**Kick-off memo: steering servo for racing cars**

Racers of 1/10 and 1/8 scale radio-control cars want a fast, strong steering servo that lasts a season. We will make a standard-size RC servo motor with one output shaft: 20,000 a year, a premium product.

**Performance at 6 V**
- Stall torque 1.27 N m (13 kg cm), with a third of it held for long periods.
- Speed 600°/s.
- Travel 45° each way for pulses of 1 to 2 ms, sent every 20 ms.
- The shaft must turn at least 60° each way before a hard limit. Stalling against that limit must do no damage.
- Free play at the output no more than 1°.
- The usual arm is 20 mm long, so the steering rod pulls with up to 64 N, no higher than the end of the shaft.

**Fit**
- Chassis opening 40.5 x 20.5 mm. Four grommets on a 47.4 x 10 mm pattern, each seated in a 4.7 mm hole.
- No more than 31 mm below the mounting face and 46 mm high in all.
- Arms have a 23-tooth spline, 5.95 mm across, and an M3 centre screw.
- The receiver has three 0.64 mm square pins at 2.54 mm pitch. Its slot takes a plug nose of 8 x 2.5 mm with two chamfered edges. It gives 4.8 to 6 V and up to 4 A, and sits up to 150 mm away along the wire.
- Under 70 g with the lead.

**Use**
- Grit, damp and splashes must stay out of the drive. Immersion is not required.
- Owners replace worn drive parts in the pits with a small screwdriver, without soldering.

**Making**
We assemble, solder and test in house. Our suppliers cover sheet work, casting, forging, extrusion, machining, gear cutting, grinding, heat treatment, coating, circuit boards, and moulding in plastic, rubber and metal powder.

The designer's answer:

Heights are from the base. Lengths run along the case from its middle, positive toward the output.

## What the car asks of the shaft

**1. Load cases.** There are three:
- Stall: 1.27 N m with 64 N of rod pull at the spline's end.
- Long holding: 0.42 N m.
- Stall against a travel limit.

**2. Motor and ratio.** The case is 20 mm wide with 1.2 mm walls, which leaves 17.6 mm inside, room for a 17 mm motor. I take a coreless one, 18 mm long: 19,400 rpm, 10.5 mN m and 3.5 A at stall. An iron-cored rotor would add inertia to every reversal.
- Lead and bridge pass about 3.2 A, which gives 9.6 mN m.
- With 80% gear efficiency, torque needs at least 1.27 / (0.0096 x 0.8) = 165:1.
- Speed allows at most 19,400 x 6 / 600 = 194:1.
- I choose 190:1, which gives 0.0096 x 190 x 0.8 = 1.46 N m.

## Four gear stages in a 39 mm case

**3. Fold the train onto three axes.** Three stages would need about 5.75:1 each. At module 0.5 the last wheel would then be 29 mm across, wider than the case. Four stages in a row need 9 + 9 + 9 + 10.5 = 37.5 mm between motor and output, about 54 mm with motor and gear, against a 40.5 mm opening.

So the first three stages run back and forth between two axes 9 mm apart, and the fourth steps 10.5 mm to the output. The axes lie at -10, -1 and +9.5 mm. Stages that share axes need equal centres, so each has 60 teeth in all at module 0.3: 10:50, 13:47 and 14:46. The last is 10:32 at module 0.5.

**4. Put the second gear over the motor.** Its pin stands on a post that bridges the motor pinion. The second wheel is a cup over this post, so its teeth reach down to the first pinion.

**5. Gear materials follow the tooth load.** The last mesh carries 1.27 / 0.008 = 159 N. With 5% lost per mesh, the others carry about 60, 19 and 5 N.
- The motor pinion and the first two wheels are brass, but the second wheel must change to hardened steel before release.
- The third wheel sees about 1,400 MPa of flank pressure, so it and the other three pinions are case-hardened 16MnCr5.
- The output gear is hardened 420 stainless.

**6. Press each wheel onto its pinion.** A hob needs run-out, and a one-piece compound gear has no height for it. Each pinion is hobbed from end to end. Its turned-down end then keys into a broached hole in the wheel.

**7. Pins in brass bushes.** The upper end of the centre pin carries (159 x 6.5 + 60 x 9.9) / 12.1 = about 135 N. The 3.5 mm bush puts 135 / (3.5 x 1.8) = 21 MPa on the nylon. The bare 2 mm pin would put 38 MPa on the same depth.

## Holding the output against the rod

**8. Two ball bearings, the lower one inside the gear.** Both are 6 x 10 x 3 mm, 8.6 mm apart. The first wheel runs just under the output hub, so the lower bearing is sunk into the hub and stands on a spigot of the deck. The tooth force is 159 / cos 20° = 169 N.
- Lower: (169 x 6.4 + 64 x 6.8) / 8.6 = about 175 N.
- Upper: (169 x 2.2 + 64 x 15.4) / 8.6 = about 158 N.

The static rating is 218 N.

**9. Stops on the output itself.** Further up the train a plain lug can't serve: the third gear turns 3.2 x 180 = 576° over the travel. A lug on the output gear meets solid buttresses in the cover at 90° each way, inside the potentiometer's 220°. Stall puts just over 30 MPa on the nylon.

**10. Read the angle at the output.** A potentiometer under the deck lies on the output axis. An acetal coupling runs from it up through the deck and the lower bearing into the output gear. Gear play is therefore not added to the reading.

## Getting heat out and keeping grit out

**11. A four-layer case.** From below: bottom cover, aluminium band, deck, gear cover.
- Holding 0.42 N m takes up to 2.8 mN m, or 0.93 A, from a 1.7 Ω motor: about 1.5 W.
- A 1.2 mm nylon wall over about 500 mm² of the motor would add roughly 0.0012 / (0.3 x 0.0005) = 8 K/W. The band has only a 0.15 mm film of paste between it and the motor.
- An all-metal case would be heavier, and the upper layers carry little heat.

**12. Ears on the gear cover.** The upper bearing sits there too, so its load reaches the chassis without crossing a joint.

**13. Seal every joint.** The electronics bay meets the gear room through the coupling's hole, so seals round the gear room alone would still let grit into the drive. One O-ring lies under the gear cover, a second like it under the deck, and another on the shaft. The shaft ring's 0.8 mm cord sits in a 0.65 mm gap. The lead cuts through the lowest joint, so the seal there is moulded in one with the lead's rubber relief.

**14. Electronics beside the motor.** A 0.8 mm four-layer board lies flat in the band. It compares each command pulse with one timed by the potentiometer, and drives a MOSFET bridge. A shunt caps the bridge's current at 3.5 A. After 1 s above 1 A the cap drops to 1 A until the load eases, because a stalled motor can burn out. At 1 A the motor gives 3 mN m, and the output 0.003 x 190 x 0.8 = 0.46 N m. That is only 8% over long holding, on an assumed efficiency, which has to be measured and the 1 A raised if it falls short. A trimmer faces the open base to set neutral. The lead leaves low at the output end through a rubber relief, which the case squeezes onto the wires. The potentiometer's wires have a turn of slack and the motor's a bight, so the board can be lifted for soldering.

## Making 20,000 a year

- **Gear cover, deck, bottom cover:** PA6-GF30, injection moulded in two-plate tools. All inside shapes draw straight.
- **Band:** 6063-T6 extrusion, sawn, milled on both ends, tumbled and anodised.
- **Wheels and pinions:** turned and hobbed, with the wheels broached. The steel ones are then hardened.
- **Output gear:** metal injection moulded, because the lug blocks a hob. Groove and thread are cut, then it is hardened and the bearing seats are ground.
- **Coupling and plug housing:** injection moulded. **Strain relief:** compression moulded, in one with the lowest seal.
- **Label and pad:** die-cut. **Pin bushes:** turned and knurled brass. **Board:** FR4, with parts on both faces.
- **Bought:** motor, potentiometer, bearings, pins, O-rings, screws, contacts, trimmer.

## Assembly

1. Press a bush and the far pin into the deck. Slide the first gear in from the side and drop the centre pin through it.
2. Screw on the motor, then the potentiometer with its wires. Insert the coupling.
3. Fit the second gear, the output gear with its lower bearing, then the third gear. Grease them as they go in.
4. Add the upper bearing, the seals and the gear cover with its two bushes.
5. Stretch the second case seal round the deck's lower rim and slide the band over the pasted motor. Solder the lead and potentiometer wires to the board outside the case, lay it in, then solder the motor wires.
6. Set neutral at 1.5 ms. Lay the relief's seal round the bottom cover's rim, fit the cover and tighten the four 28 mm screws, which clamp the whole stack from below.
7. Test, then stick on the label.

**Service:** with the four screws out, the gear cover lifts off and no wire crosses that joint.

## Check against the brief

| Target | Verdict |
|---|---|
| 1.27 N m stall | Met by calculation: 1.46 N m |
| A third held for long | To be tested: 1.5 W, case temperature unknown |
| 600°/s | To be tested: 612°/s before friction, a thin margin. Drag of 0.2 mN m at the motor uses it up, so the ratio must come down if more is measured, though not below 165:1 |
| 45° each way on 1 to 2 ms | To be tested |
| 60° before a limit; stall there | Travel met: 90°. Stall puts just over 30 MPa on the stops, or about 37 MPa at 1.46 N m, against about 100 MPa for damp PA6-GF30 at room temperature; impact at full speed and the motor's heating at stall are to be tested. Stall makes 3.2² x 1.7 = 17 W, which heats the 2 g rotor by about 20 K a second, so the amplifier cuts a stall back to 1 A after 1 s, which leaves 1.7 W |
| Free play 1° | To be tested: teeth give 0.3°, about 0.6° estimated with the bores |
| 64 N rod pull | Met: bearings at 175 and 158 N of 218 N |
| Opening 40.5 x 20.5 mm | Met: case 39 x 20 mm. The relief stands out 6 mm, so that end tilts in first |
| Grommets, arm screw, plug | Met: 4.7 mm holes on 47.4 x 10 mm, M3 thread 5 mm deep, nose 8 x 2.5 mm with two chamfers and 2.54 mm pitch |
| Arm spline | To be tested: 23 teeth, 5.95 mm at the foot, but the mould's draft narrows it to about 5.8 mm at the top. If arms rock there, the spline must be moulded slightly larger and sized parallel after sintering |
| 31 mm below the face, 46 mm high | Met: 28 and 41.1 mm |
| 4 A supply | Met: 3.2 A at stall. In a reversal at full speed the motor's own voltage adds to the supply's and would draw up to 2 x 3.2 = 6.4 A, so the bridge caps its current at 3.5 A |
| Receiver 150 mm away | Met: 200 mm lead |
| Under 70 g | Met by estimate: 60 g with the lead |
| Grit and splashes | To be tested: the shaft and all three joints are sealed. The joints squeeze their seals by (0.5 - 0.4) / 0.5 = 20%, and the relief's neck by 0.4 / 3.4 = 12%. The case is to be tested with the lead in place, screw holes included: nothing seals the screw heads, so sealing washers must be added if they leak |
| Pit repair | Partly missed. The second, third and output gears lift out, but the first goes in before the motor and is a workshop job. So are the motor and potentiometer, whose wires are soldered. These wires need plugs at the board, so that both parts come out, and the first gear after them; room for the plugs has to be worked out |
| Lasts a season | Not yet met. At stall the second wheel's brass flanks see about 750 MPa and start to yield at about 550, so this wheel must change to hardened steel before release. Life is then to be tested |
| Premium cost | Not costed |

**Trade-offs I accept**
- The lower bearing has only a quarter in hand at 1.27 N m, and about 8% at the 1.46 N m that the motor could give. At 86% gear efficiency instead of 80% nothing is left, so stall torque stays to be measured, and the 3.5 A cap lowered to less than the 3.2 A of stall if it exceeds 1.5 N m.
- The third pinion's bore is reamed, not lapped after hardening, so its running fit needs gauging.
- The analogue amplifier may let neutral drift with temperature; how far has to be measured on a hot case before release.
- The internal wires are soldered by hand.
- Inside its seal, the deck's lower rim is only 0.4 mm thick where the motor comes closest to the end wall.

To the buyer: the model that follows does not yet have the plugs for the motor's and potentiometer's wires, nor the second wheel in hardened steel. Both hold up its release.

design.py (build123d, millimetres) builds the pieces and their assembly, and ends with product, the parts list, where each made piece names the folder of its shop programs. Its other words: bodies: what moves as one, the first standing still; joins: how the copies of a body hold; joints: a tree, each at 0 in the pose drawn; flexible: thin and springy; stops: copies that meet at the end of a range; couples: gears, screws, belts and cables; cables: drawn only; order: each copy with the way it comes from, and how far; show: about six seconds of the product at work; yearly: how many are made in a year; spec: the ratings, loads, sizes and flows of such a product; drives: what moves each axis; tools: tool points with their payload. Part 1 of 2:

FILE: design.py
"""Standard-size racing servo: coreless motor, four metal spur stages, two ball bearings, aluminium heat-sink band."""
import math
from functools import cache

from build123d import *

# Sizes stand in the servo's own frame: x along the case to the output end, y across, z up from the base.

# Case
LENGTH, WIDTH, HEIGHT = 39, 20, 37.4
CORNER_R = 1.4
WALL = 1.2
DRAFT = 0.5
LEAD_IN = 0.3
ROOT_R = 0.4  # inside corners of the mouldings
BAND_Z, DECK_Z, COVER_Z = 3, 17.8, 22.9  # the three joints
SEAL_CORD, SEAL_GAP = 0.5, 0.4  # seals of the three joints: they keep grease in and grit out; the case is not watertight
SCREW_X, SCREW_Y = 17.2, 7.7
SCREW_D, SCREW_L, SCREW_HEAD_D, SCREW_HEAD_H = 2, 28, 3.5, 0.8
SCREW_HOLE, SCREW_PILOT, SCREW_BOSS_D = 2.2, 1.7, 3.8
TAB_T, TAB_H, TAB_PLAY = 0.8, 0.9, 0.05  # tabs that locate each layer in the next
CORNERS = [(sx * SCREW_X, sy * SCREW_Y) for sx in (1, -1) for sy in (1, -1)]

# Axes
OUT_X = 9.5
LAST_CENTRES, FIRST_CENTRES = 10.5, 9
MID_X = OUT_X - LAST_CENTRES
MOTOR_X = MID_X - FIRST_CENTRES
TRAVEL = 90  # each way to the stops

# Gear cover
EAR_Z, EAR_T, EAR_TIP, EAR_R = 28, 2.2, 26.6, 1.5
EAR_ROOT_W, EAR_TIP_W = 18.6, 17.6
MOUNT_X, MOUNT_Y, MOUNT_D, MOUNT_SLOT = 47.4, 10, 4.7, 3.6  # standard servo mount, for four grommets
SLOT_BLEND_R, EAR_EDGE_R = 0.5, 0.2
GUSSET_T, GUSSET_ROOT, GUSSET_TIP, GUSSET_NOSE_R = 1.1, 2.9, 0.7, 0.5
SHOULDER_Z = EAR_Z + EAR_T
STEP_Z, STEP_IN = 31.1, 0.5
ROOF_Z, ROOF_W, ROOF_END, ROOF_LEAN, ROOF_EDGE_R = 35.9, 17.7, -18.9, 2, 0.25
SHELF_Z, RAMP_FOOT, RAMP_TOP = 33.3, -15.9, -13.9
FACET_Y, FACET_END, ROOF_ROOT = 7.9, 12, 8.5
TOWER_FOOT_D, TOWER_TOP_D, TOWER_EDGE_R = 19.8, 19.2, 0.9
BOSS_D, BOSS_Z, BOSS_EDGE_R, CROWN_D = 12.8, 37.1, 0.3, 10.8
RIB_R, RIB_W, RIB_PITCH, RIB_H = 7.2, 1, 1.55, 0.2  # the curved ribs round the boss
RIB_FIELD_W, RIB_FIELD_END, RIB_BRIDGE = 13.2, -3.3, 4
BAR_X, BAR_W = -12.9, 1
LABEL_X, LABEL_L, LABEL_W, LABEL_T, LABEL_R = -7.9, 8.2, 13.6, 0.2, 0.6
ROOM_Z, CEILING_Z, TOWER_ROOM_D = 29.8, 34.8, 17.2
SHAFT_HOLE = 6.1  # round the output journal
SEAT_Z, SEAT_TOP = 33, 36  # the upper bearing's seat, which leaves the output 0.2 of end play
STOP_L, STOP_Z = 4, 30.2
SPINE_T, SPINE_H = 0.9, 1.4  # rib between the bush seats

# Deck
FLOOR_Z = 22.3
POST_D, POST_Z, POST_ROOM_D, POST_ROOM_Z, POST_BORE = 6.4, 27.7, 4.3, 24.2, 1.98  # far pin's post over the motor pinion
SHOULDER_D, SWEEP_D, COUPLING_HOLE = 6.9, 15.7, 3.35  # output boss, and the room for wheel 1
BRACE_T, BRACE_PITCH, BRACE_HUB_D = 1.2, 4, 8  # ribs on both faces of the floor tie the output boss to three walls
BRACE_FOOT, BRACE_TOP = 19.6, 23.9

# Band and bottom cover
BAND_EDGE = 0.15
GRIP_X, CHANNEL_SLIT, RECESS_R = -14.6, 1.3, 1.6  # end of the motor pocket, slit of a screw channel, corners of the board's recess
REGISTER_WALL, REGISTER_W, REGISTER_H = 1, 3, 1.1  # milled step that takes the deck's tabs
BASE_T, BASE_DRAFT, BASE_EDGE = 1, 2, 0.3
RECESS_X, RECESS_Z = 15.2, 1  # corner recesses for the screw heads

# Motor, 17 mm coreless
MOTOR_D, MOTOR_L, MOTOR_Z, MOTOR_PLAY = 17, 18, 20.4, 0.04
POCKET_D = MOTOR_D + 0.3  # the deck alone locates the motor; heat-conducting paste fills the gap to the band
MOTOR_BOSS_D, MOTOR_BOSS_H, MOTOR_SHAFT_D, MOTOR_SHAFT_L = 5, 0.8, 1.5, 3.6
MOTOR_SCREW_D, MOTOR_SCREW_L, MOTOR_SCREW_Y, MOTOR_TAP_L, MOTOR_TAG_Y = 1.6, 4, 5, 3, 4.5

# Gear train, 190 : 1. Each stage: module, pinion teeth, wheel teeth, the pinion's shift (the wheel's is the opposite), backlash
STAGES = {
    1: (0.3, 10, 50, 0.4, 0.03),
    2: (0.3, 13, 47, 0.3, 0.03),
    3: (0.3, 14, 46, 0.3, 0.03),
    4: (0.5, 10, 32, 0.4, 0.03),
}
PRESSURE_ANGLE, ROOT_ROUND = 20, 0.35  # the root's round is so many modules high
PINION_BORE = {1: 2.03, 2: 2.03, 3: 2.02}  # before the wheels are pressed on, which closes them a little; the slow pinion runs closest
PRESS = {1: 0.03, 2: 0.03, 3: 0.015}  # each wheel on its pinion; the hardened wheel takes a lighter fit than the brass ones
MOTOR_PINION_L, MOTOR_PINION_BORE = 1.6, 1.45
# Each gear has 0.2 of end play; at the ends of that play, gears that pass each other stay 0.3 apart
PINION_Z = {1: 22.55, 2: 27.75, 3: 25.7}
PINION_L = {1: 3.1, 2: 4.9, 3: 7}
SPACER_D, SPACER_L = 3, 0.5  # a boss under pinion 3 keeps its teeth clear of wheel 2
STUB_D = {1: 4, 2: 4.3, 3: 5.3}  # each pinion's end is turned down to stub teeth that key it in its wheel
STUB_L = {1: 1, 2: 2, 3: 2.4}
WHEEL_W = {1: 1, 2: 1.6, 3: 2.1}
WHEEL_BORE = {1: 3.4, 2: 3.7, 3: 4.6}  # the hardened wheel's keys stay clear of the rounds at its pinion's roots
CUP_D, CUP_BORE, CUP_DEPTH, CUP_H = 9.2, 7, 3.9, 5.7  # wheel 2 is a cup over the post
WHEEL_Z = {1: PINION_Z[1] + STUB_L[1] - WHEEL_W[1], 2: PINION_Z[2] + STUB_L[2] - CUP_H, 3: PINION_Z[3] + PINION_L[3] - STUB_L[3]}
PIN_D, MID_PIN_L, FAR_PIN_L, FAR_PIN_Z = 2, 13.8, 9.8, 24.75  # DIN 5402 needle rollers, shut in between deck and cover
BUSH_D, BUSH_BORE, BUSH_L, BUSH_SEAT_D, BUSH_BOSS_D, BUSH_Z, BUSH_EDGE = 3.5, PIN_D, 2, 3.46, 5.8, 20.5, 0.15  # the pins are a push fit

# Output gear and its bearings
GEAR_Z, GEAR_W, COLLAR_D, HUB_D = 26.1, 3.6, 6.5, 12
BEARING_BORE, BEARING_D, BEARING_W = 6, 10, 3  # both are MR106, static rating 218 N
LOWER_BEARING_Z, UPPER_BEARING_Z = 24.2, 32.8
RING_T, RING_RELIEF, BEARING_PRESS = 0.5, 0.2, 0.01
JOURNAL_D, JOURNAL_TOP = 5.99, 37.5
GROOVE_D, GROOVE_Z, GROOVE_W, ORING_CORD = 4.8, 36.2, 1.1, 0.8
SPLINE_TEETH, SPLINE_D, SPLINE_ROOT_D, SPLINE_TOP, SPLINE_CHAMFER = 23, 5.95, 5.25, 41.1, 0.45
ARM_SCREW_D, ARM_SCREW_PITCH = 3, 0.5
ARM_THREAD_L, ARM_DRILL_L = 5, 6.5
LUG_W, LUG_R, LUG_Z, LUG_EDGE_R = 3, 8.1, 32.5, 0.3  # the stop lug, in one with the gear

# Potentiometer and its coupling
POT_SIDE, POT_H, POT_EAR_T, POT_SCREW_Y, POT_ROTOR_D = 10, 4.4, 0.8, 6.8, 5
POT_SCREW_D, POT_SCREW_L, POT_PILOT, POT_TAG_PITCH, POT_TAG_L = 1.7, 5, 1.4, 2.5, 2
KEY_D, KEY_FLAT = 3.2, 0.9  # the D-hole of the rotor, and the same in the output gear
KEY_L, KEY_PLAY, BEAD_D, BEAD_PITCH, BEAD_CRUSH = 3.6, 0.1, 0.4, 1.4, 0.04  # crushed beads take up the keys' play
POT_GAP = 0.3  # it seats on its ears alone, and its rotor runs clear of the deck
POT_Z = BRACE_FOOT - POT_GAP - POT_H

# Board, lead and plug
BOARD_Z, BOARD_T, BOARD_W, BOARD_X0, BOARD_X1 = 3.3, 0.8, 17.2, -2.6, 17.2
LEAD_PAD_X, LEAD_PAD_L, LEAD_PAD_PITCH = 14.8, 2.6, 2.1
MOTOR_PAD_X, MOTOR_PAD_Y = 1.7, 1.5
POT_PAD_X, POT_PAD_PITCH = 15.7, 1.9
TRIMMER_X, TRIMMER_Y, TRIMMER_D, TRIMMER_L, TRIMMER_H = 8.6, 5.9, 3, 3.8, 1.2  # sets neutral
PAD_X, PAD_L, PAD_W, PAD_T, PAD_R = 7.9, 4.6, 6.4, 3.1, 1  # 3 mm foam on its adhesive film, squeezed by a quarter
WIRE_D, LEAD_Z = 1.4, 2.5
NECK_W, NECK_H, NECK_SQUEEZE, FLANGE_W, FLANGE_T = 6, 3, 0.4, 8, 0.8  # the case squeezes the relief's neck onto the wires
RELIEF_L, RELIEF_RIB, RELIEF_RIBS, RELIEF_RIB_H, RELIEF_PITCH = 6, 0.8, 3, 0.3, 1.3
PLUG_L, PLUG_W, PLUG_T, PLUG_KEY, PLUG_PITCH = 15, 8, 2.5, 0.5, 2.54
GRIP_L, GRIP_W, GRIP_PAD_L, GRIP_PAD_H = 5.6, 8.6, 4, 0.5  # the grip is wider than the nose, and raised on the latch side
WINDOW_X, WINDOW_L, WINDOW_FRONT, WINDOW_BACK = 5.6, 1.6, 0.5, 0.7  # notch across the latch side, and its depths
PLUG_NOSE, CAVITY_W, PIN_HOLE = 0.9, 1.5, 0.9
CONTACT_W, CONTACT_L, LANCE_H, LANCE_PLAY = 1.4, 12.5, 0.45, 0.2


def tan(degrees):
    return math.tan(math.radians(degrees))


def polar(r, degrees):
    return r * math.cos(math.radians(degrees)), r * math.sin(math.radians(degrees))


def outline(inset, z):
    """The case's plan at height z, drawn in by inset."""
    with BuildSketch(Plane.XY.offset(z)) as plan:
        RectangleRounded(LENGTH - 2 * inset, WIDTH - 2 * inset, max(CORNER_R - inset, 0.9))
    return plan.sketch


def discs(d, z, places):
    with BuildSketch(Plane.XY.offset(z)) as plan:
        with Locations(*places):
            Circle(d / 2)
    return plan.sketch


def pads(length, width, z, places):
    with BuildSketch(Plane.XY.offset(z)) as plan:
        with Locations(*places):
            Rectangle(length, width)
    return plan.sketch


def corner_blocks(reach, z):
    """The four corners round the case screws, reaching so far inward from each screw."""
    with BuildSketch(Plane.XY.offset(z)) as plan:
        with Locations(*[(x + math.copysign(reach, x), y + math.copysign(reach, y)) for x, y in CORNERS]):
            RectangleRounded(4 * reach, 4 * reach, reach)
    return plan.sketch


def turned(points, x=0, y=0, z=0):
    """A solid of revolution about the upright axis through x, y, from (radius, height) corners."""
    with BuildPart() as body:
        with BuildSketch(Plane.XZ):
            Polygon(*points, align=None)
        revolve(axis=Axis.Z)
    return body.part.moved(Location((x, y, z)))


def seat(d, depth, x, y, z, lead=LEAD_IN):
    """A round seat with a lead-in, its mouth at z; a negative depth goes down."""
    way = math.copysign(1, depth)
    return turned([(0, 0), (d / 2 + lead * tan(30), 0), (d / 2, way * lead), (d / 2, depth), (0, depth)], x, y, z)


def d_key(grow, z):
    """The section of the D-holes, larger all round by grow."""
    with BuildSketch(Plane.XY.offset(z)) as plan:
        Circle(KEY_D / 2 + grow)
        with Locations((KEY_FLAT + grow, 0)):
            Rectangle(KEY_D, 2 * KEY_D, align=(Align.MIN, Align.CENTER), mode=Mode.SUBTRACT)
    return plan.sketch


def locating_tabs(sides, ends, z, height, wall=WALL):
    """Tabs just inside the next layer's wall, with a lead-in. sides: (x, length) on both long walls; ends: (end, y, length)."""
    inset = wall + TAB_PLAY + TAB_T / 2
    with BuildPart() as tabs:
        with BuildSketch(Plane.XY.offset(z)):
            for x, length in sides:
                with Locations((x, WIDTH / 2 - inset), (x, inset - WIDTH / 2)):
                    Rectangle(length, TAB_T)
            for end, y, length in ends:
                with Locations((end * (LENGTH / 2 - inset), y)):
                    Rectangle(TAB_T, length)
        extrude(amount=height)
        tips = tabs.edges().group_by(Axis.Z)[-1 if height > 0 else 0]
        outer = [e for e in tips if min(LENGTH / 2 - abs(e.center().X), WIDTH / 2 - abs(e.center().Y)) < inset - TAB_T / 4]
        chamfer(outer, LEAD_IN)
    return tabs.part


# Gear cover
def flank(side, inset):
    return Plane((0, side * ROOF_W / 2, STEP_Z), z_dir=(0, side, tan(ROOF_LEAN))).offset(-inset)


def facet(side, inset):
    """The long three-cornered facet that runs from the ramp to nothing at the tower."""
    foot, tip = (Vector(x, side * (ROOF_W / 2 - (z - STEP_Z) * tan(ROOF_LEAN)), z) for x, z in ((RAMP_FOOT, SHELF_Z), (FACET_END, ROOF_Z)))
    top = Vector(RAMP_TOP, side * FACET_Y, ROOF_Z)
    return Plane(foot, z_dir=(top - foot).cross(tip - foot) * side).offset(-inset)


def roof(inset, base):
    """The raised roof with its ramp, facets and shelf; drawn in by inset, it is the room under it."""
    slope = (RAMP_TOP - RAMP_FOOT) / (ROOF_Z - SHELF_Z)
    ramp_top, end, root = RAMP_TOP + inset * tan(25), ROOF_END + inset, OUT_X if inset else ROOF_ROOT
    ramp = [(ramp_top - slope * (ROOF_Z - inset - base), base), (root, base), (root, ROOF_Z - inset), (ramp_top, ROOF_Z - inset)]
    shelf = [(end - (STEP_Z - base) * tan(ROOF_LEAN), base), (RAMP_TOP, base), (RAMP_TOP, SHELF_Z - inset), (end + (SHELF_Z - inset - STEP_Z) * tan(ROOF_LEAN), SHELF_Z - inset)]
    with BuildPart() as body:
        for corners, faces in ((ramp, (flank, facet)), (shelf, (flank,))):
            with BuildPart() as block:
                with BuildSketch(Plane.XZ):
                    Polygon(*corners, align=None)
                extrude(amount=WIDTH / 2, both=True)
                for face in faces:
                    for side in (1, -1):
                        split(bisect_by=face(side, inset), keep=Keep.BOTTOM)
                fillet([e for e in block.edges() if e.center().Z > base + 0.01 and e.center().X < corners[1][0] - 0.01], ROOF_EDGE_R)
    return body.part


def roof_ribs():
    """Curved ribs round the boss, bridged on the centre line, with corner fields, and the bar beyond the label."""
    radii = [RIB_R + k * RIB_PITCH for k in range(5)]
    with BuildSketch(Plane.XY.offset(ROOF_Z)) as ribs:
        with Locations((RIB_FIELD_END, 0)):
            Rectangle(OUT_X - RIB_FIELD_END, RIB_FIELD_W, align=(Align.MIN, Align.CENTER))
        with Locations((OUT_X, 0)):
            for r in reversed(radii[1:]):
                Circle(r, mode=Mode.SUBTRACT)
                Circle(r - RIB_PITCH + RIB_W)
            with Locations((-radii[2] - RIB_W / 2, 0)):
                Rectangle(2 * RIB_PITCH, RIB_BRIDGE)
            Rectangle(WIDTH, 2 * WIDTH, align=(Align.MIN, Align.CENTER), mode=Mode.SUBTRACT)
            Circle(RIB_R + RIB_W)
            Circle(RIB_R, mode=Mode.SUBTRACT)
        with Locations((RIB_FIELD_END - RIB_H, 0)):
            Rectangle(LENGTH, RIB_FIELD_W, align=(Align.MIN, Align.CENTER), mode=Mode.INTERSECT)
        with Locations((BAR_X, 0)):
            Rectangle(BAR_W, RIB_FIELD_W)
    return ribs.sketch


def cover_room():
    """The room under the gear cover, before its bosses."""
    with BuildPart() as room:
        extrude(outline(WALL, COVER_Z), amount=ROOM_Z - COVER_Z, taper=DRAFT)
        add(roof(ROOF_Z - CEILING_Z, ROOM_Z))
        with BuildPart() as tower:
            extrude(discs(TOWER_ROOM_D, ROOM_Z, [(OUT_X, 0)]), amount=CEILING_Z - ROOM_Z, taper=ROOF_LEAN)
            fillet(tower.edges().group_by(Axis.Z)[-1], ROOT_R)
    return room.part


def cover_holes():
    """Bearing seat with the shaft's hole, bush seats and screw pilots."""
    top, relief_r = SEAT_TOP, BEARING_D / 2 - RING_T - RING_RELIEF
    with BuildPart() as holes:
        add(seat(BEARING_D, SEAT_TOP - SEAT_Z, OUT_X, 0, SEAT_Z))
        add(turned([(0, top), (relief_r, top), (relief_r, top + RING_RELIEF), (SHAFT_HOLE / 2 + 0.1, top + RING_RELIEF),
                    (SHAFT_HOLE / 2, top + RING_RELIEF + LEAD_IN), (SHAFT_HOLE / 2, HEIGHT), (0, HEIGHT)], OUT_X))
        for x in (MID_X, MOTOR_X):
            add(seat(BUSH_SEAT_D, BUSH_L - RING_RELIEF, x, 0, CEILING_Z - BUSH_L + RING_RELIEF))
        for x, y in CORNERS:
            add(seat(SCREW_PILOT, RECESS_Z + SCREW_L + 0.6 - COVER_Z, x, y, COVER_Z))
    return holes.part


def stops():
    """Two buttresses, tied to walls and ceiling, which the lug meets with the outer part of its flank."""
    with BuildPart() as buttresses:
        with BuildSketch(Plane.XY.offset(STOP_Z)):
            with Locations((OUT_X - LUG_W / 2, BEARING_D / 2 - RING_T)):
                Rectangle(STOP_L, WIDTH / 2, align=(Align.MAX, Align.MIN))
            mirror(about=Plane.XZ)
            with Locations((OUT_X, 0)):
                Circle(BEARING_D / 2 + RING_RELIEF, mode=Mode.SUBTRACT)
            with Locations((MID_X, 0)):
                Circle(tip_d(wheel_of(3)) / 2 + LEAD_IN, mode=Mode.SUBTRACT)
        extrude(amount=CEILING_Z - STOP_Z, dir=(0, 0, 1))
    return buttresses.part


def ear():
    """A mounting ear with two open holes and a gusset."""
    root = LENGTH / 2 - WALL
    with BuildPart() as body:
        with BuildSketch(Plane.XY.offset(EAR_Z)) as plan:
            Polygon((root, -EAR_ROOT_W / 2), (EAR_TIP, -EAR_TIP_W / 2), (EAR_TIP, EAR_TIP_W / 2), (root, EAR_ROOT_W / 2), align=None)
            fillet(plan.vertices().group_by(Axis.X)[-1], EAR_R)
            with Locations((MOUNT_X / 2, MOUNT_Y / 2), (MOUNT_X / 2, -MOUNT_Y / 2)):
                Circle(MOUNT_D / 2, mode=Mode.SUBTRACT)
                Rectangle(MOUNT_D, MOUNT_SLOT, align=(Align.MIN, Align.CENTER), mode=Mode.SUBTRACT)
            throat = MOUNT_X / 2 + math.sqrt(MOUNT_D ** 2 - MOUNT_SLOT ** 2) / 2
            fillet(plan.vertices().filter_by(lambda v: abs(v.X - throat) < 0.001), SLOT_BLEND_R)
        extrude(amount=EAR_T)
        fillet(body.edges().group_by(Axis.Z)[-1].filter_by(lambda e: e.center().X > root + 0.01), EAR_EDGE_R)
        with BuildSketch(Plane.XZ) as gusset:
            Polygon((root, EAR_Z), (EAR_TIP, EAR_Z), (EAR_TIP, SHOULDER_Z + GUSSET_TIP), (LENGTH / 2, SHOULDER_Z + GUSSET_ROOT), (root, SHOULDER_Z + GUSSET_ROOT), align=None)
            fillet(gusset.vertices().group_by(Axis.X)[-1].sort_by(Axis.Y)[-1], GUSSET_NOSE_R)
        extrude(amount=GUSSET_T / 2, both=True)
    return body.part


@cache
def make_gear_cover():
    with BuildPart() as cover:
        # skirt, with the spigot for the case seal, and the low step on its shoulder
        extrude(outline(0, EAR_Z), amount=EAR_T, taper=DRAFT)
        extrude(outline(0, EAR_Z), amount=COVER_Z + SEAL_GAP - EAR_Z, taper=DRAFT)
        extrude(outline(SEAL_CORD, COVER_Z), amount=SEAL_GAP)
        extrude(outline(STEP_IN, SHOULDER_Z), amount=STEP_Z - SHOULDER_Z, taper=ROOF_LEAN)
        fillet(cover.edges().group_by(Axis.Z)[-1], ROOF_EDGE_R)
        # roof, tower and bearing boss
        add(roof(0, SHOULDER_Z))
        with BuildSketch(Plane.XZ.shift_origin((OUT_X, 0, 0))) as tower:
            Polygon((0, SHOULDER_Z), (TOWER_FOOT_D / 2, SHOULDER_Z), (TOWER_TOP_D / 2, ROOF_Z), (BOSS_D / 2, ROOF_Z), (BOSS_D / 2 - 0.05, BOSS_Z),
                    (CROWN_D / 2, BOSS_Z), (CROWN_D / 2, HEIGHT), (0, HEIGHT), align=None)
            for height, radius in ((ROOF_Z, TOWER_EDGE_R), (BOSS_Z, BOSS_EDGE_R)):
                fillet(tower.vertices().filter_by(lambda v: abs(v.Y - height) < 0.01).sort_by(Axis.X)[-1], radius)
        revolve(axis=Axis((OUT_X, 0, 0), (0, 0, 1)))
        extrude(roof_ribs(), amount=RIB_H)
        # mounting ears
        with PolarLocations(0, 2):
            add(ear())
        # inside: screw bosses, bearing and bush seats and the two travel stops
        with BuildPart(mode=Mode.SUBTRACT):
            add(cover_room())
            extrude(corner_blocks(SCREW_BOSS_D / 2, COVER_Z), amount=CEILING_Z - COVER_Z, taper=-DRAFT, mode=Mode.SUBTRACT)
            extrude(discs(BEARING_D + 2 * WALL, SEAT_Z, [(OUT_X, 0)]), amount=CEILING_Z - SEAT_Z, mode=Mode.SUBTRACT)
            extrude(discs(BUSH_BOSS_D, CEILING_Z, [(MID_X, 0), (MOTOR_X, 0)]), amount=RING_RELIEF - BUSH_L, mode=Mode.SUBTRACT)
            extrude(pads(OUT_X - MOTOR_X, SPINE_T, CEILING_Z, [((OUT_X + MOTOR_X) / 2, 0)]), amount=-SPINE_H, mode=Mode.SUBTRACT)
            add(stops(), mode=Mode.SUBTRACT)
        add(cover_holes(), mode=Mode.SUBTRACT)
    return cover.part


def make_label():
    with BuildPart() as label:
        with BuildSketch():
            RectangleRounded(LABEL_L, LABEL_W, LABEL_R)
        extrude(amount=LABEL_T)
    return label.part


# Deck
def pinion_room():
    """The motor's pilot seat, and the room for its pinion under the post."""
    with BuildPart() as room:
        add(seat(MOTOR_BOSS_D + MOTOR_PLAY, MOTOR_BOSS_H + 0.1, MOTOR_X, 0, MOTOR_Z))
        extrude(discs(POST_ROOM_D, MOTOR_Z, [(MOTOR_X, 0)]), amount=POST_ROOM_Z - MOTOR_Z, taper=DRAFT)
    return room.part


def coupling_hole():
    top = LOWER_BEARING_Z + BEARING_W
    with BuildPart() as hole:
        extrude(discs(COUPLING_HOLE, top, [(OUT_X, 0)]), amount=BRACE_FOOT - top, taper=-DRAFT)
    return hole.part


def braces(z, to, inset):
    """The output boss's hub and its six ribs, on one face of the floor."""
    span, run = WIDTH - 2 * inset, LENGTH / 2 - inset - OUT_X
    with BuildPart() as ribs:
        extrude(discs(BRACE_HUB_D, z, [(OUT_X, 0)]), amount=to - z, taper=DRAFT)
        for offset in (BRACE_PITCH / 2, -BRACE_PITCH / 2):
            extrude(pads(BRACE_T, span, z, [(OUT_X + offset, 0)]), amount=to - z, taper=DRAFT)
            extrude(pads(run, BRACE_T, z, [(OUT_X + run / 2, offset)]), amount=to - z, taper=DRAFT)
    return ribs.part


def deck_bush_seat():
    return seat(BUSH_SEAT_D, BUSH_Z - FLOOR_Z, MID_X, 0, FLOOR_Z)


@cache
def make_deck():
    under = FLOOR_Z - WALL
    pot_screws = [(OUT_X, POT_SCREW_Y), (OUT_X, -POT_SCREW_Y)]
    motor_screws = [(MOTOR_X, MOTOR_SCREW_Y), (MOTOR_X, -MOTOR_SCREW_Y)]
    with BuildPart() as deck:
        # walls, with the spigot for the seal on the band
        extrude(outline(0, COVER_Z), amount=DECK_Z + SEAL_GAP - COVER_Z, taper=DRAFT)
        extrude(outline(SEAL_CORD, DECK_Z), amount=SEAL_GAP)
        # hollows above and below the floor
        with BuildPart(mode=Mode.SUBTRACT) as hollows:
            extrude(outline(WALL + 0.1, DECK_Z), amount=under - DECK_Z, taper=DRAFT)
            extrude(outline(WALL + 0.1, FLOOR_Z), amount=COVER_Z - FLOOR_Z)
            extrude(corner_blocks(SCREW_BOSS_D / 2, DECK_Z), amount=COVER_Z - DECK_Z, taper=-DRAFT, mode=Mode.SUBTRACT)
            fillet(hollows.edges().filter_by_position(Axis.Z, under - 0.01, under + 0.01), ROOT_R)
        add(locating_tabs([(11, 8), (-12, 6)], [(1, 0, 7), (-1, 0, 7)], FLOOR_Z, COVER_Z + TAB_H - FLOOR_Z))
        add(locating_tabs([(1.5, 4)], [(1, 0, 7), (-1, 5.2, 1.4), (-1, -5.2, 1.4)], under, DECK_Z - TAB_H - under, REGISTER_WALL))
        # underneath: bush boss, room and seat for the motor, braces, potentiometer bosses and ribs
        extrude(discs(BUSH_BOSS_D, under, [(MID_X, 0)]), amount=BUSH_Z - 1 - under)
        extrude(discs(MOTOR_D + 0.2, DECK_Z, [(MOTOR_X, 0)]), amount=BUSH_Z + 0.1 - DECK_Z, mode=Mode.SUBTRACT)
        with BuildSketch(Plane.XY.offset(under)):
            with Locations((MOTOR_X, 0)):
                Circle(MOTOR_BOSS_D / 2 + WALL)
                SlotCenterToCenter(2 * MOTOR_SCREW_Y, SCREW_BOSS_D, rotation=90)
        extrude(amount=MOTOR_Z - under)
        add(braces(under, BRACE_FOOT, REGISTER_WALL))
        extrude(discs(2 * POT_SCREW_D, POT_Z + POT_EAR_T, pot_screws), amount=under - POT_Z - POT_EAR_T, taper=-DRAFT)
        extrude(pads(2 * POT_SCREW_D - 0.2, 2, DECK_Z, [(x, y + math.copysign(1, y)) for x, y in pot_screws]), amount=under - DECK_Z, taper=-DRAFT)
        reach = POT_SIDE / 2 + TAB_PLAY + TAB_T / 2
        extrude(pads(TAB_T, POT_SIDE - 2, under, [(OUT_X + reach, 0), (OUT_X - reach, 0)]), amount=POT_Z + POT_H - TAB_H - under)
        # on top: the far pin's post and the output boss with the lower bearing's spigot, all flattened where wheel 1 slides in
        with BuildPart():
            extrude(discs(POST_D, FLOOR_Z, [(MOTOR_X, 0)]), amount=POST_Z - FLOOR_Z, taper=DRAFT)
            add(braces(FLOOR_Z, BRACE_TOP, WALL + TAB_PLAY + LEAD_IN))
            extrude(discs(SHOULDER_D, BRACE_TOP, [(OUT_X, 0)]), amount=LOWER_BEARING_Z - BRACE_TOP)
            r = JOURNAL_D / 2
            add(turned([(0, 0), (r, 0), (r, BEARING_W - LEAD_IN), (r - LEAD_IN / 2, BEARING_W), (0, BEARING_W)], OUT_X, 0, LOWER_BEARING_Z))
            extrude(pads(SWEEP_D, WIDTH, FLOOR_Z, [(MID_X, 0)]), amount=POST_Z - FLOOR_Z, taper=-DRAFT, mode=Mode.SUBTRACT)
            extrude(discs(POST_ROOM_D - 0.1, POST_ROOM_Z, [(MOTOR_X, 0)]), amount=POST_Z - POST_ROOM_Z, taper=DRAFT)
        # holes
        add([pinion_room(), coupling_hole(), deck_bush_seat()], mode=Mode.SUBTRACT)
        add(seat(POST_BORE, FAR_PIN_Z - POST_Z, MOTOR_X, 0, POST_Z), mode=Mode.SUBTRACT)
        extrude(discs(SCREW_HOLE, DECK_Z, CORNERS), amount=COVER_Z - DECK_Z, mode=Mode.SUBTRACT)
        extrude(discs(MOTOR_SCREW_D + 0.2, MOTOR_Z, motor_screws), amount=FLOOR_Z - MOTOR_Z, mode=Mode.SUBTRACT)
        for x, y in pot_screws:
            add(seat(POT_PILOT, POT_SCREW_L - POT_EAR_T + 0.6, x, y, POT_Z + POT_EAR_T), mode=Mode.SUBTRACT)
    return deck.part


# Heat-sink band
def band_section(pocket_d):
    """The extruded section: motor pocket, electronics bay and screw channels. Its inside is."""
    with BuildSketch() as section:
        RectangleRounded(LENGTH, WIDTH, CORNER_R)
        with BuildSketch(mode=Mode.SUBTRACT) as bay:
            RectangleRounded(LENGTH - 2 * WALL, WIDTH - 2 * WALL, SCREW_HOLE / 2)
            with Locations((MOTOR_X, 0)):
                Circle(MOTOR_D / 2 + WALL, mode=Mode.SUBTRACT)
                Rectangle(LENGTH, WIDTH, align=(Align.MAX, Align.CENTER), mode=Mode.SUBTRACT)
            fillet(bay.vertices().group_by(Axis.X)[0], 1)
            with Locations(*CORNERS[:2]):
                Circle(SCREW_HOLE / 2 + WALL, mode=Mode.SUBTRACT)
            for x, y in CORNERS[:2]:
                with Locations((x, y)):
                    Circle(SCREW_HOLE / 2)
                    Rectangle(3, CHANNEL_SLIT, rotation=math.copysign(45, y), align=(Align.MAX, Align.CENTER))
        with BuildSketch(mode=Mode.SUBTRACT):
            with Locations(((GRIP_X + WALL - LENGTH / 2) / 2, 0)):
                RectangleRounded(GRIP_X - WALL + LENGTH / 2, WIDTH - 2 * WALL, SCREW_HOLE / 2)
            with Locations((MOTOR_X, 0)):
                Circle(pocket_d / 2)
    return section.sketch


@cache
def make_band():
    height = DECK_Z - BAND_Z
    with BuildPart() as band:
        extrude(band_section(POCKET_D), amount=height)
        for face in (band.faces().sort_by(Axis.Z)[0], band.faces().sort_by(Axis.Z)[-1]):
            chamfer([e for e in band.edges() if any(e.center() == o.center() for o in face.outer_wire().edges())], BAND_EDGE)
        # recess for the board and the bottom cover's tabs, and the notch for the lead
        with BuildSketch():
            RectangleRounded(LENGTH - 2 * WALL, WIDTH - 2 * WALL, RECESS_R)
        extrude(amount=BOARD_Z + BOARD_T - BAND_Z, mode=Mode.SUBTRACT)
        extrude(pads(4 * WALL, NECK_W, 0, [(LENGTH / 2, 0)]), amount=LEAD_Z + NECK_H / 2 - BAND_Z, mode=Mode.SUBTRACT)
        # register for the deck's tabs, and the motor pocket's lead-in
        with BuildSketch(Plane.XY.offset(height)):
            RectangleRounded(LENGTH - 2 * REGISTER_WALL, WIDTH - 2 * REGISTER_WALL, RECESS_R)
            Rectangle(LENGTH - 2 * (REGISTER_WALL + REGISTER_W), WIDTH - 2 * (REGISTER_WALL + REGISTER_W), mode=Mode.SUBTRACT)
        extrude(amount=-REGISTER_H, mode=Mode.SUBTRACT)
        add(seat(POCKET_D, -1, MOTOR_X, 0, height), mode=Mode.SUBTRACT)
    return band.part


def make_case_seal():
    with BuildPart() as seal:
        with BuildSketch(mode=Mode.PRIVATE) as run:
            RectangleRounded(LENGTH - SEAL_CORD, WIDTH - SEAL_CORD, CORNER_R - SEAL_CORD / 2)
        with BuildSketch(Plane.YZ):
            with Locations(((WIDTH - SEAL_CORD) / 2, 0)):
                Circle(SEAL_CORD / 2)
        sweep(path=run.sketch.wire())
    return seal.part


# Bottom cover
def bottom_skin():
    with BuildPart() as skin:
        extrude(outline(0, BAND_Z - SEAL_GAP), amount=SEAL_GAP - BAND_Z, taper=BASE_DRAFT)
        extrude(outline(SEAL_CORD, BAND_Z), amount=-SEAL_GAP)  # spigot for the strain relief's seal
        chamfer(skin.edges().group_by(Axis.Z)[0], BASE_EDGE)
        extrude(corner_blocks(SCREW_X - RECESS_X, 0), amount=RECESS_Z, mode=Mode.SUBTRACT)
    return skin.part


@cache
def make_bottom_cover():
    shelf = RECESS_Z + WALL
    with BuildPart() as bottom:
        add(bottom_skin())
        # tray with a shelf and boss at each screw, tabs and the notch for the lead
        with BuildPart(mode=Mode.SUBTRACT) as tray:
            extrude(outline(WALL + 0.1, BASE_T), amount=BAND_Z - BASE_T)
            extrude(corner_blocks(SCREW_X - RECESS_X + BASE_T, BASE_T), amount=shelf - BASE_T, mode=Mode.SUBTRACT)
            extrude(corner_blocks(SCREW_BOSS_D / 2, shelf), amount=BAND_Z - shelf, mode=Mode.SUBTRACT)
            fillet(tray.edges().group_by(Axis.Z)[0], ROOT_R)
        add(locating_tabs([(14.6, 2), (-14.6, 2)], [(end, y, 1.6) for end in (1, -1) for y in (5.3, -5.3)], RECESS_Z, BAND_Z + TAB_H - RECESS_Z))
        extrude(pads(4 * WALL, NECK_W, BASE_T, [(LENGTH / 2, 0)]), amount=BAND_Z, mode=Mode.SUBTRACT)
        extrude(pads(FLANGE_T, FLANGE_W + 0.2, BASE_T, [(LENGTH / 2 - WALL - 0.1 - FLANGE_T / 2, 0)]), amount=ROOT_R, mode=Mode.SUBTRACT)
        extrude(discs(SCREW_HOLE, 0, CORNERS), amount=BAND_Z, mode=Mode.SUBTRACT)
    return bottom.part


# Gears
def pinion_of(stage):
    """Module, teeth, shift and backlash."""
    module, teeth, _, shift, _ = STAGES[stage]
    return module, teeth, shift, 0


def wheel_of(stage):
    module, _, teeth, shift, backlash = STAGES[stage]
    return module, teeth, -shift, backlash


def tip_d(gear):
    module, teeth, shift, _ = gear
    return module * (teeth + 2 + 2 * shift)


def root_d(gear):
    return tip_d(gear) - 4.5 * gear[0]


def toothed(gear, outer_d=None, inner_d=None):
    """An involute outline with one tooth on +x, between two diameters."""
    module, teeth, shift, backlash = gear
    pitch_r, angle = module * teeth / 2, math.radians(PRESSURE_ANGLE)
    base_r, outer, inner = pitch_r * math.cos(angle), (outer_d or tip_d(gear)) / 2, (inner_d or root_d(gear)) / 2

    def half(r):
        roll = math.acos(min(base_r / r, 1))
        thick = module * (math.pi / 2 + 2 * shift * math.tan(angle)) - backlash
        return math.degrees(thick / 2 / pitch_r + math.tan(angle) - angle - math.tan(roll) + roll)

    foot = inner if inner_d else inner + ROOT_ROUND * module
    radii = [foot + (outer - foot) * k / 4 for k in range(5)]
    with BuildSketch() as profile:
        with BuildLine():
            for k in range(teeth):
                at, pitch = k * 360 / teeth, 360 / teeth
                Spline(*[polar(r, at - half(r)) for r in radii])
                ThreePointArc(polar(outer, at - half(outer)), polar(outer, at), polar(outer, at + half(outer)))
                Spline(*[polar(r, at + half(r)) for r in reversed(radii)])
                ThreePointArc(polar(foot, at + half(foot)), polar(inner, at + pitch / 2), polar(foot, at + pitch - half(foot)))
        make_face()
    return profile.sketch


def keyed_hole(n):
    """The hole of wheel n, tight on the stub teeth of pinion n."""
    return toothed(pinion_of(n + 1), STUB_D[n] - PRESS[n], WHEEL_BORE[n])


def make_motor_pinion():
    with BuildPart() as pinion:
        extrude(toothed(pinion_of(1)), amount=MOTOR_PINION_L)
        Hole(MOTOR_PINION_BORE / 2)
    return pinion.part


def pinion_blank(n):
    """The turned outline of pinion n, from its stub end: (radius, distance) corners."""
    stub, tip, edge = STUB_D[n] / 2, tip_d(pinion_of(n + 1)) / 2, 0.1
    corners, end = [(stub - edge, 0), (stub, 2 * edge), (stub, STUB_L[n]), (tip, STUB_L[n])], PINION_L[n]
    return corners + ([(tip, end - SPACER_L), (SPACER_D / 2, end - SPACER_L), (SPACER_D / 2, end)] if n == 3 else [(tip, end)])


def compound_pinion(n, stub_on_top=False):
    corners = [(0, 0), *pinion_blank(n), (0, PINION_L[n])]
    with BuildPart() as pinion:
        extrude(toothed(pinion_of(n + 1), tip_d(pinion_of(n + 1)) + 0.02), amount=PINION_L[n])
        add(turned([(r, PINION_L[n] - z if stub_on_top else z) for r, z in corners]), mode=Mode.INTERSECT)
        Hole(PINION_BORE[n] / 2)
    return pinion.part


def make_pinion_1():
    return compound_pinion(1)


def make_pinion_2():
    return compound_pinion(2)


def make_pinion_3():
    return compound_pinion(3, stub_on_top=True)


def flat_wheel(n):
    with BuildPart() as wheel:
        extrude(toothed(wheel_of(n)), amount=WHEEL_W[n])
        extrude(keyed_hole(n), amount=WHEEL_W[n], mode=Mode.SUBTRACT)
    return wheel.part


def make_wheel_1():
    return flat_wheel(1)


def make_wheel_2():
    with BuildPart() as wheel:
        extrude(toothed(wheel_of(2)), amount=WHEEL_W[2])
        add(turned([(0, 0), (CUP_D / 2, 0), (CUP_D / 2, CUP_H - LEAD_IN), (CUP_D / 2 - LEAD_IN, CUP_H), (0, CUP_H)]))
        add(seat(CUP_BORE, CUP_DEPTH, 0, 0, 0), mode=Mode.SUBTRACT)
        extrude(keyed_hole(2), amount=CUP_H, mode=Mode.SUBTRACT)
    return wheel.part


def make_wheel_3():
    return flat_wheel(3)


def spline(z0, z1):
    """The arm spline: vee teeth with a narrow land at tip and root, and the mould's draft."""
    pitch, land = 360 / SPLINE_TEETH, 1.2
    corners = [(d / 2, k * pitch + at) for k in range(SPLINE_TEETH)
               for d, at in ((SPLINE_D, -land), (SPLINE_D, land), (SPLINE_ROOT_D, pitch / 2 - land), (SPLINE_ROOT_D, pitch / 2 + land))]
    with BuildPart() as teeth:
        for z in (z0, z1):
            with BuildSketch(Plane.XY.offset(z)):
                Polygon(*[polar(r * (1 - (z - z0) * tan(2 * DRAFT) / SPLINE_D * 2), at) for r, at in corners], align=None)
        loft(ruled=True)
    return teeth.part


def output_body(stock=0):
    """Hub, gear, stop lug, shaft and spline, with the lower bearing's seat and the coupling's socket; z = 0 is the hub's face. stock: left on both bearing seats."""
    teeth, face, lug, collar, neck, top = (z - LOWER_BEARING_Z for z in (GEAR_Z, GEAR_Z + GEAR_W, LUG_Z, UPPER_BEARING_Z, JOURNAL_TOP, SPLINE_TOP))
    journal, floor = JOURNAL_D / 2 + stock, BEARING_W + RING_RELIEF
    with BuildPart() as body:
        add(spline(neck, top))
        r = SPLINE_D / 2 - SPLINE_CHAMFER
        add(turned([(r, top), (r + 1, top - 1), (r + 1, top)]), mode=Mode.SUBTRACT)
        extrude(discs(2 * journal, collar, [(0, 0)]), amount=neck - collar, taper=DRAFT if stock else 0)
        # hub, teeth, collar and lug
        extrude(discs(HUB_D, 0, [(0, 0)]), amount=teeth, taper=-DRAFT)
        extrude(Plane.XY.offset(teeth) * toothed(wheel_of(4)), amount=GEAR_W)
        extrude(discs(COLLAR_D, collar, [(0, 0)]), amount=face - collar, taper=-DRAFT)
        with BuildSketch(Plane.XY.offset(face)) as plan:
            Circle(LUG_R)
            Rectangle(2 * LUG_R, LUG_W, align=(Align.MIN, Align.CENTER), mode=Mode.INTERSECT)
            fillet(plan.vertices().filter_by(lambda v: v.X > 1 and abs(v.Y) > 1), LUG_EDGE_R)
        extrude(amount=lug - face)
        # lower bearing's seat, and the socket, which takes the coupling one way round only
        add(seat(BEARING_D - BEARING_PRESS - 2 * stock, BEARING_W, 0, 0, 0, LEAD_IN + stock / tan(30)), mode=Mode.SUBTRACT)
        extrude(discs(BEARING_D - 2 * RING_T - RING_RELIEF, BEARING_W, [(0, 0)]), amount=RING_RELIEF, mode=Mode.SUBTRACT)
        loft([d_key(LEAD_IN * tan(30), floor), d_key(0, floor + LEAD_IN), d_key(0, floor + KEY_L)], ruled=True, mode=Mode.SUBTRACT)
    return body.part


@cache
def make_output_gear():
    groove, top = GROOVE_Z - LOWER_BEARING_Z, SPLINE_TOP - LOWER_BEARING_Z
    tap, core = ARM_SCREW_D / 2, (ARM_SCREW_D - ARM_SCREW_PITCH) / 2
    with BuildPart() as gear:
        add(output_body())
        # O-ring groove
        add(turned([(GROOVE_D / 2, groove), (JOURNAL_D, groove), (JOURNAL_D, groove + GROOVE_W), (GROOVE_D / 2, groove + GROOVE_W)]), mode=Mode.SUBTRACT)
        # arm screw, M3
        add(turned([(0, top), (tap + 0.15, top), (tap, top - 0.15), (tap, top - ARM_THREAD_L), (core, top - ARM_THREAD_L), (core, top - ARM_DRILL_L),
                    (0, top - ARM_DRILL_L - core * tan(20))]), mode=Mode.SUBTRACT)
    return gear.part


def make_pin_bush():
    """Knurled outside, so that it bites into its moulded seat."""
    with BuildPart() as bush:
        Cylinder(BUSH_D / 2, BUSH_L, align=(Align.CENTER, Align.CENTER, Align.MIN))
        Hole(BUSH_BORE / 2)
        chamfer(bush.edges().filter_by(GeomType.CIRCLE), BUSH_EDGE)
    return bush.part


COUPLING_Z = POT_Z + POT_H - KEY_L
COUPLING_L = LOWER_BEARING_Z + BEARING_W + KEY_L - COUPLING_Z


def make_coupling():
    """Drives the potentiometer. Both ends have the same D, so it clocks the rotor to the stop lug whichever end is up."""
    sunk, half = BEAD_D / 2 - BEAD_CRUSH, COUPLING_L / 2
    beads = [(KEY_FLAT - sunk, BEAD_PITCH / 2), (KEY_FLAT - sunk, -BEAD_PITCH / 2), (sunk - KEY_D / 2, 0)]
    with BuildPart() as coupling:
        extrude(d_key(-KEY_PLAY / 2, 0), amount=KEY_L)
        chamfer(coupling.edges().group_by(Axis.Z)[0], LEAD_IN)
        extrude(discs(KEY_D - KEY_PLAY, KEY_L, [(0, 0)]), amount=half - KEY_L)
        extrude(discs(BEAD_D, 2 * LEAD_IN, beads), amount=KEY_L - 2 * LEAD_IN)
        mirror(about=Plane.XY.offset(half))
    return coupling.part


# Board, pad, strain relief and plug
def board_plan():
    with BuildSketch() as plan:
        with Locations((BOARD_X0, 0)):
            Rectangle(BOARD_X1 - BOARD_X0, BOARD_W, align=(Align.MIN, Align.CENTER))
        with Locations((MOTOR_X, 0)):
            Circle(MOTOR_D / 2 + 0.3, mode=Mode.SUBTRACT)
        with Locations(*CORNERS[:2]):
            Circle(SCREW_HOLE / 2 + 0.4, mode=Mode.SUBTRACT)
        with Locations(*[(SCREW_X, math.copysign(BOARD_W / 2 + 0.2, y)) for _, y in CORNERS[:2]]):
            SlotOverall(8.4, 2, mode=Mode.SUBTRACT)
    return plan.sketch


def make_board():
    with BuildPart() as board:
        extrude(board_plan(), amount=BOARD_T)
    return board.part


def make_pad():
    with BuildPart() as pad:
        with BuildSketch():
            RectangleRounded(PAD_L, PAD_W, PAD_R)
        extrude(amount=PAD_T)
    return pad.part


def wire_way():
    """The slot for the three wires through the strain relief."""
    with BuildPart() as way:
        with BuildSketch(Plane.YZ.offset(RELIEF_L)):
            SlotOverall(3 * WIRE_D, WIRE_D)
        extrude(amount=-RELIEF_L - WALL - 0.1 - FLANGE_T)
    return way.part


def base_seal():
    """The seal of the lowest joint, in the strain relief's frame; it runs into both sides of the neck."""
    with BuildPart() as seal:
        extrude(outline(BAND_EDGE, 0), amount=SEAL_CORD)
        extrude(outline(SEAL_CORD, 0), amount=SEAL_CORD, mode=Mode.SUBTRACT)
    return seal.part.moved(Location((-LENGTH / 2, 0, BAND_Z - (SEAL_GAP + SEAL_CORD) / 2 - LEAD_Z)))


def make_strain_relief():
    """x = 0 is the case's end face."""
    with BuildPart() as relief:
        extrude(Plane.YZ * pads(NECK_W, NECK_H + NECK_SQUEEZE, 0, [(0, 0)]), amount=-WALL - 0.1)
        extrude(Plane.YZ * pads(FLANGE_W, NECK_H, -WALL - 0.1, [(0, 0)]), amount=-FLANGE_T)
        with BuildSketch(Plane.YZ):
            RectangleRounded(NECK_W, NECK_H, 1.2)
        extrude(amount=RELIEF_L)
        for k in range(RELIEF_RIBS):
            grow = 2 * RELIEF_RIB_H * (1 - k / (RELIEF_RIBS + 1))
            with BuildSketch(Plane.YZ.offset(k * RELIEF_PITCH)):
                RectangleRounded(NECK_W + grow, NECK_H + grow, 0.9)
            extrude(amount=RELIEF_RIB)
        with BuildSketch(Plane.YZ.offset(RELIEF_L)):
            RectangleRounded(NECK_W + RELIEF_RIB_H, NECK_H + RELIEF_RIB_H, 1.2)
        extrude(amount=-RELIEF_RIB)
        add(base_seal())
        add(wire_way(), mode=Mode.SUBTRACT)
    return relief.part


PLUG_WAYS = [(k * PLUG_PITCH, 0) for k in (-1, 0, 1)]


def plug_cavities():
    with BuildPart() as cavities:
        extrude(Plane.YZ * pads(CAVITY_W, CAVITY_W, PLUG_NOSE, PLUG_WAYS), amount=PLUG_L - PLUG_NOSE, taper=-DRAFT)
    return cavities.part


def plug_mouths():
    with BuildPart() as mouths:
        extrude(Plane.YZ * pads(PIN_HOLE, PIN_HOLE, 0, PLUG_WAYS), amount=PLUG_NOSE)
        extrude(Plane.YZ * pads(PIN_HOLE + 0.4, PIN_HOLE + 0.4, 0, PLUG_WAYS), amount=0.2, taper=45)
    return mouths.part


def make_plug_housing():
    """x runs from the mouth to the wires."""
    with BuildPart() as plug:
        Box(PLUG_L - GRIP_L, PLUG_W, PLUG_T, align=(Align.MIN, Align.CENTER, Align.CENTER))
        chamfer(plug.edges().filter_by(Axis.X).group_by(Axis.Z)[0], PLUG_KEY)
        extrude(pads(GRIP_L, GRIP_W, -PLUG_T / 2, [(PLUG_L - GRIP_L / 2, 0)]), amount=PLUG_T)
        extrude(pads(GRIP_PAD_L, GRIP_W, PLUG_T / 2, [(PLUG_L - GRIP_PAD_L / 2, 0)]), amount=GRIP_PAD_H)
        lines = [((PLUG_L - GRIP_L) / 2, side * PLUG_PITCH / 2) for side in (1, -1)]
        extrude(pads(PLUG_L - GRIP_L, 0.25, -PLUG_T / 2, lines), amount=0.1, mode=Mode.SUBTRACT)
        # the contacts' lances catch on the notch's back wall
        with BuildSketch(Plane.XZ.shift_origin((WINDOW_X, 0, PLUG_T / 2))):
            Polygon((0, 0), (0, -WINDOW_FRONT), (WINDOW_L, -WINDOW_BACK), (WINDOW_L, 0), align=None)
        extrude(amount=PLUG_W / 2, both=True, mode=Mode.SUBTRACT)
        add([plug_cavities(), plug_mouths()], mode=Mode.SUBTRACT)
    return plug.part


# Bought parts
def make_contact():
    """Crimp socket: box, lance and wire barrel; x as in the housing."""
    box_l, half = 6, CONTACT_W / 2
    with BuildPart() as contact:
        extrude(Plane.YZ * pads(CONTACT_W, CONTACT_W, PLUG_NOSE, [(0, 0)]), amount=box_l + 1)
        extrude(Plane.YZ * pads(CONTACT_W - 0.4, CONTACT_W - 0.4, PLUG_NOSE, [(0, 0)]), amount=box_l + 1, mode=Mode.SUBTRACT)
        extrude(Plane.YZ * pads(0.8, 0.2, PLUG_NOSE, [(0, 0.1 - half)]), amount=CONTACT_L)
        with BuildSketch(Plane.YZ.offset(PLUG_NOSE + CONTACT_L)):
            RectangleRounded(CONTACT_W, CONTACT_W, 0.3)
            Circle(half - 0.2, mode=Mode.SUBTRACT)
        extrude(amount=-3.5)
        with BuildSketch(Plane.XZ):
            back = WINDOW_X + WINDOW_L - LANCE_PLAY
            Polygon((WINDOW_X + LANCE_PLAY, half), (back, half), (back, half + LANCE_H), align=None)
        extrude(amount=0.4, both=True)
    return contact.part


def make_motor_stator():
    """Shell, front flange, inner magnet and brush cap; z = 0 is the mounting face."""
    r, bore, boss = MOTOR_D / 2, MOTOR_SHAFT_D / 2 + 0.01, MOTOR_BOSS_D / 2
    with BuildPart() as stator:
        add(turned([(bore, MOTOR_BOSS_H), (boss, MOTOR_BOSS_H), (boss, 0), (r - LEAD_IN, 0), (r, -LEAD_IN), (r, 0.8 - MOTOR_L), (r - 0.5, 0.8 - MOTOR_L),
                    (r - 0.5, -MOTOR_L), (boss, -MOTOR_L), (boss, -MOTOR_L - 1), (0, -MOTOR_L - 1), (0, -MOTOR_L), (bore, -MOTOR_L), (bore, 1.5 - MOTOR_L),
                    (r - 1, 1.5 - MOTOR_L), (r - 1, -3.5), (r - 2, -3.5), (r - 2, -13), (bore + 0.5, -13), (bore + 0.5, -2), (bore, -2)]))
        extrude(discs(MOTOR_SCREW_D, 0, [(0, MOTOR_SCREW_Y), (0, -MOTOR_SCREW_Y)]), amount=-MOTOR_TAP_L, mode=Mode.SUBTRACT)
        extrude(pads(0.3, 1.4, -MOTOR_L, [(2, MOTOR_TAG_Y), (2, -MOTOR_TAG_Y)]), amount=-1.2)
    return stator.part


def make_motor_rotor():
    """Shaft, commutator and the self-supporting cup winding."""
    r, shaft = MOTOR_D / 2, MOTOR_SHAFT_D / 2
    with BuildPart() as rotor:
        add(turned([(0, MOTOR_SHAFT_L), (shaft - 0.1, MOTOR_SHAFT_L), (shaft, MOTOR_SHAFT_L - 0.1), (shaft, -13.5), (r - 1.8, -13.5), (r - 1.8, -4), (r - 1.2, -4),
                    (r - 1.2, -14.5), (1.4, -14.5), (1.4, 1.55 - MOTOR_L), (shaft, 1.55 - MOTOR_L), (shaft, 0.1 - MOTOR_L), (0, 0.1 - MOTOR_L)]))
    return rotor.part


def make_pot_body():
    """z = 0 is the underside, where the screws bear."""
    with BuildPart() as body:
        with BuildSketch():
            RectangleRounded(POT_SIDE, POT_SIDE, 0.6)
        extrude(amount=POT_H)
        with BuildSketch():
            SlotCenterToCenter(2 * POT_SCREW_Y, 3.4, rotation=90)
            with Locations((0, POT_SCREW_Y), (0, -POT_SCREW_Y)):
                Circle(POT_SCREW_D / 2 + 0.1, mode=Mode.SUBTRACT)
        extrude(amount=POT_EAR_T)
        extrude(discs(POT_ROTOR_D + 0.04, 0.6, [(0, 0)]), amount=POT_H, mode=Mode.SUBTRACT)
        extrude(discs(POT_ROTOR_D + 3, 1.2, [(0, 0)]), amount=1, mode=Mode.SUBTRACT)
        extrude(pads(0.3, 1, 0, [(POT_SIDE / 2 - 1, k * POT_TAG_PITCH) for k in (-1, 0, 1)]), amount=-POT_TAG_L)
    return body.part


def make_pot_rotor():
    """Hollow rotor with its wiper disc."""
    with BuildPart() as rotor:
        extrude(discs(POT_ROTOR_D, 0.65, [(0, 0)]), amount=POT_H - 0.65)
        extrude(discs(POT_ROTOR_D + 2.6, 1.25, [(0, 0)]), amount=0.9)
        extrude(d_key(0, 0), amount=POT_H, mode=Mode.SUBTRACT)
    return rotor.part

def make_trimmer():
    """Ceramic base and cross-slotted rotor; z = 0 lies on the board."""
    with BuildPart() as trimmer:
        extrude(pads(TRIMMER_D, TRIMMER_L, 0, [(0, 0)]), amount=TRIMMER_H / 2)
        extrude(discs(TRIMMER_D - 0.1, 0, [(0, 0)]), amount=TRIMMER_H)
        for slot in ((2, 0.5), (0.5, 2)):
            extrude(pads(*slot, TRIMMER_H, [(0, 0)]), amount=-0.4, mode=Mode.SUBTRACT)
    return trimmer.part


def bearing_ring(outer):
    """One ring; the outer one carries the balls and shields, set back from the faces."""
    bore, outside, width = BEARING_BORE, BEARING_D, BEARING_W
    inner_r, outer_r = bore / 2 + RING_T, outside / 2 - RING_T
    with BuildPart() as ring:
        if outer:
            add(turned([(outer_r, 0), (outside / 2 - 0.1, 0), (outside / 2, 0.1), (outside / 2, width - 0.1), (outside / 2 - 0.1, width), (outer_r, width),
                        (outer_r, width - 0.2), (inner_r + 0.02, width - 0.2), (inner_r + 0.02, 0.2), (outer_r, 0.2)]))
        else:
            add(turned([(bore / 2 + 0.1, 0), (inner_r, 0), (inner_r, width), (bore / 2 + 0.1, width), (bore / 2, width - 0.1), (bore / 2, 0.1)]))
    return ring.part


def make_upper_inner_ring():
    return bearing_ring(outer=False)


def make_upper_outer_ring():
    return bearing_ring(outer=True)


def make_lower_inner_ring():
    return bearing_ring(outer=False)


def make_lower_outer_ring():
    return bearing_ring(outer=True)


def dowel(length):
    with BuildPart() as pin:
        Cylinder(PIN_D / 2, length, align=(Align.CENTER, Align.CENTER, Align.MIN))
        chamfer(pin.edges().filter_by(GeomType.CIRCLE), 0.2)
    return pin.part


def make_centre_pin():
    return dowel(MID_PIN_L)


def make_far_pin():
    return dowel(FAR_PIN_L)


def make_shaft_seal():
    with BuildPart() as ring:
        Torus((GROOVE_D + ORING_CORD) / 2, ORING_CORD / 2)
    return ring.part


def pan_screw(d, length, head_d, head_h, point):
    """Cross-recessed pan head; the shank points to -z."""
    with BuildPart() as screw:
        add(turned([(0, -length), (d / 2 - min(point, 0.4 * d), -length), (d / 2, point - length), (d / 2, 0), (head_d / 2, 0), (head_d / 2, head_h), (0, head_h)]))
        fillet(screw.edges().group_by(Axis.Z)[-1], 0.55 * head_h)
        with BuildSketch(Plane.XY.offset(head_h)):
            Rectangle(d, d / 4)
            Rectangle(d / 4, d)
        extrude(amount=-0.7 * head_h, mode=Mode.SUBTRACT)
    return screw.part


def make_case_screw():
    return pan_screw(SCREW_D, SCREW_L, SCREW_HEAD_D, SCREW_HEAD_H, 0.3)


def make_motor_screw():
    return pan_screw(MOTOR_SCREW_D, MOTOR_SCREW_L, 3.2, 1.3, 0.2)


def make_pot_screw():
    return pan_screw(POT_SCREW_D, POT_SCREW_L, 3.2, 1.4, 1.4)


LAY = Pos(0, 0, WIDTH / 2) * Rot(90, 0, 0)


def at(x, y, z, turn=0):
    return LAY * Pos(x, y, z) * Rot(0, 0, turn)


def point(x, y, z):
    return [round(v, 3) for v in at(x, y, z).position]


def way(x, y, z):
    return [x, -z, y]


def meshing(stage, wheel_turn, toward):
    """How far a stage's pinion is turned so that it meshes; it lies at the angle toward from its wheel."""
    _, pinion_teeth, wheel_teeth, _, _ = STAGES[stage]
    return (toward + 180 + 180 / pinion_teeth - (wheel_turn - toward) * wheel_teeth / pinion_teeth) % (360 / pinion_teeth)


TURN_3 = meshing(4, 0, 180)
TURN_2 = meshing(3, TURN_3, 180)
TURN_1 = meshing(2, TURN_2, 0)
TURN_MOTOR = meshing(1, TURN_1, 180)
FLIP = Rot(180, 0, 0)
PLUG_X, PLUG_Y, PLUG_HEADING, PLUG_LEAN = 37.6, -9, 225, 10
PLUG_Z = GRIP_W / 2 * math.cos(math.radians(PLUG_LEAN)) + (PLUG_T / 2 + GRIP_PAD_H) * math.sin(math.radians(PLUG_LEAN))
PLUG_PLACE = Pos(PLUG_X, PLUG_Y, PLUG_Z) * Rot(0, 0, PLUG_HEADING) * Rot(90 + PLUG_LEAN, 0, 0)
HANK = [(30.3, 1.9, 7.2, 90, 15), (25, 8, 6.4, 155, 8), (13, 12.3, 2.4, 175, 6), (3, 12.6, 2.1, 180, 0), (-1.6, 8, 2.1, 270, 0), (3, 3.4, 2.1, 0, 0),
        (22, 3.4, 2.1, 0, 0), (27.3, 8.7, 2.1, 90, 0), (22, 14, 2.1, 180, 0), (3, 14.1, 2.1, 180, 0), (-3.1, 8, 2.1, 270, 0), (3, 1.9, 2.1, 0, 0),
        (27.5, 1.9, 2.1, 0, 0), (32.6, -3.2, 3.6, 265, -18), (28.5, -9.2, 6.4, 215, -14), (22.8, -12.4, 8.2, 218, -4),
        (20.4, -15.9, 7.7, 258, 18), (22.2, -20.3, 5.4, 325, 20)]
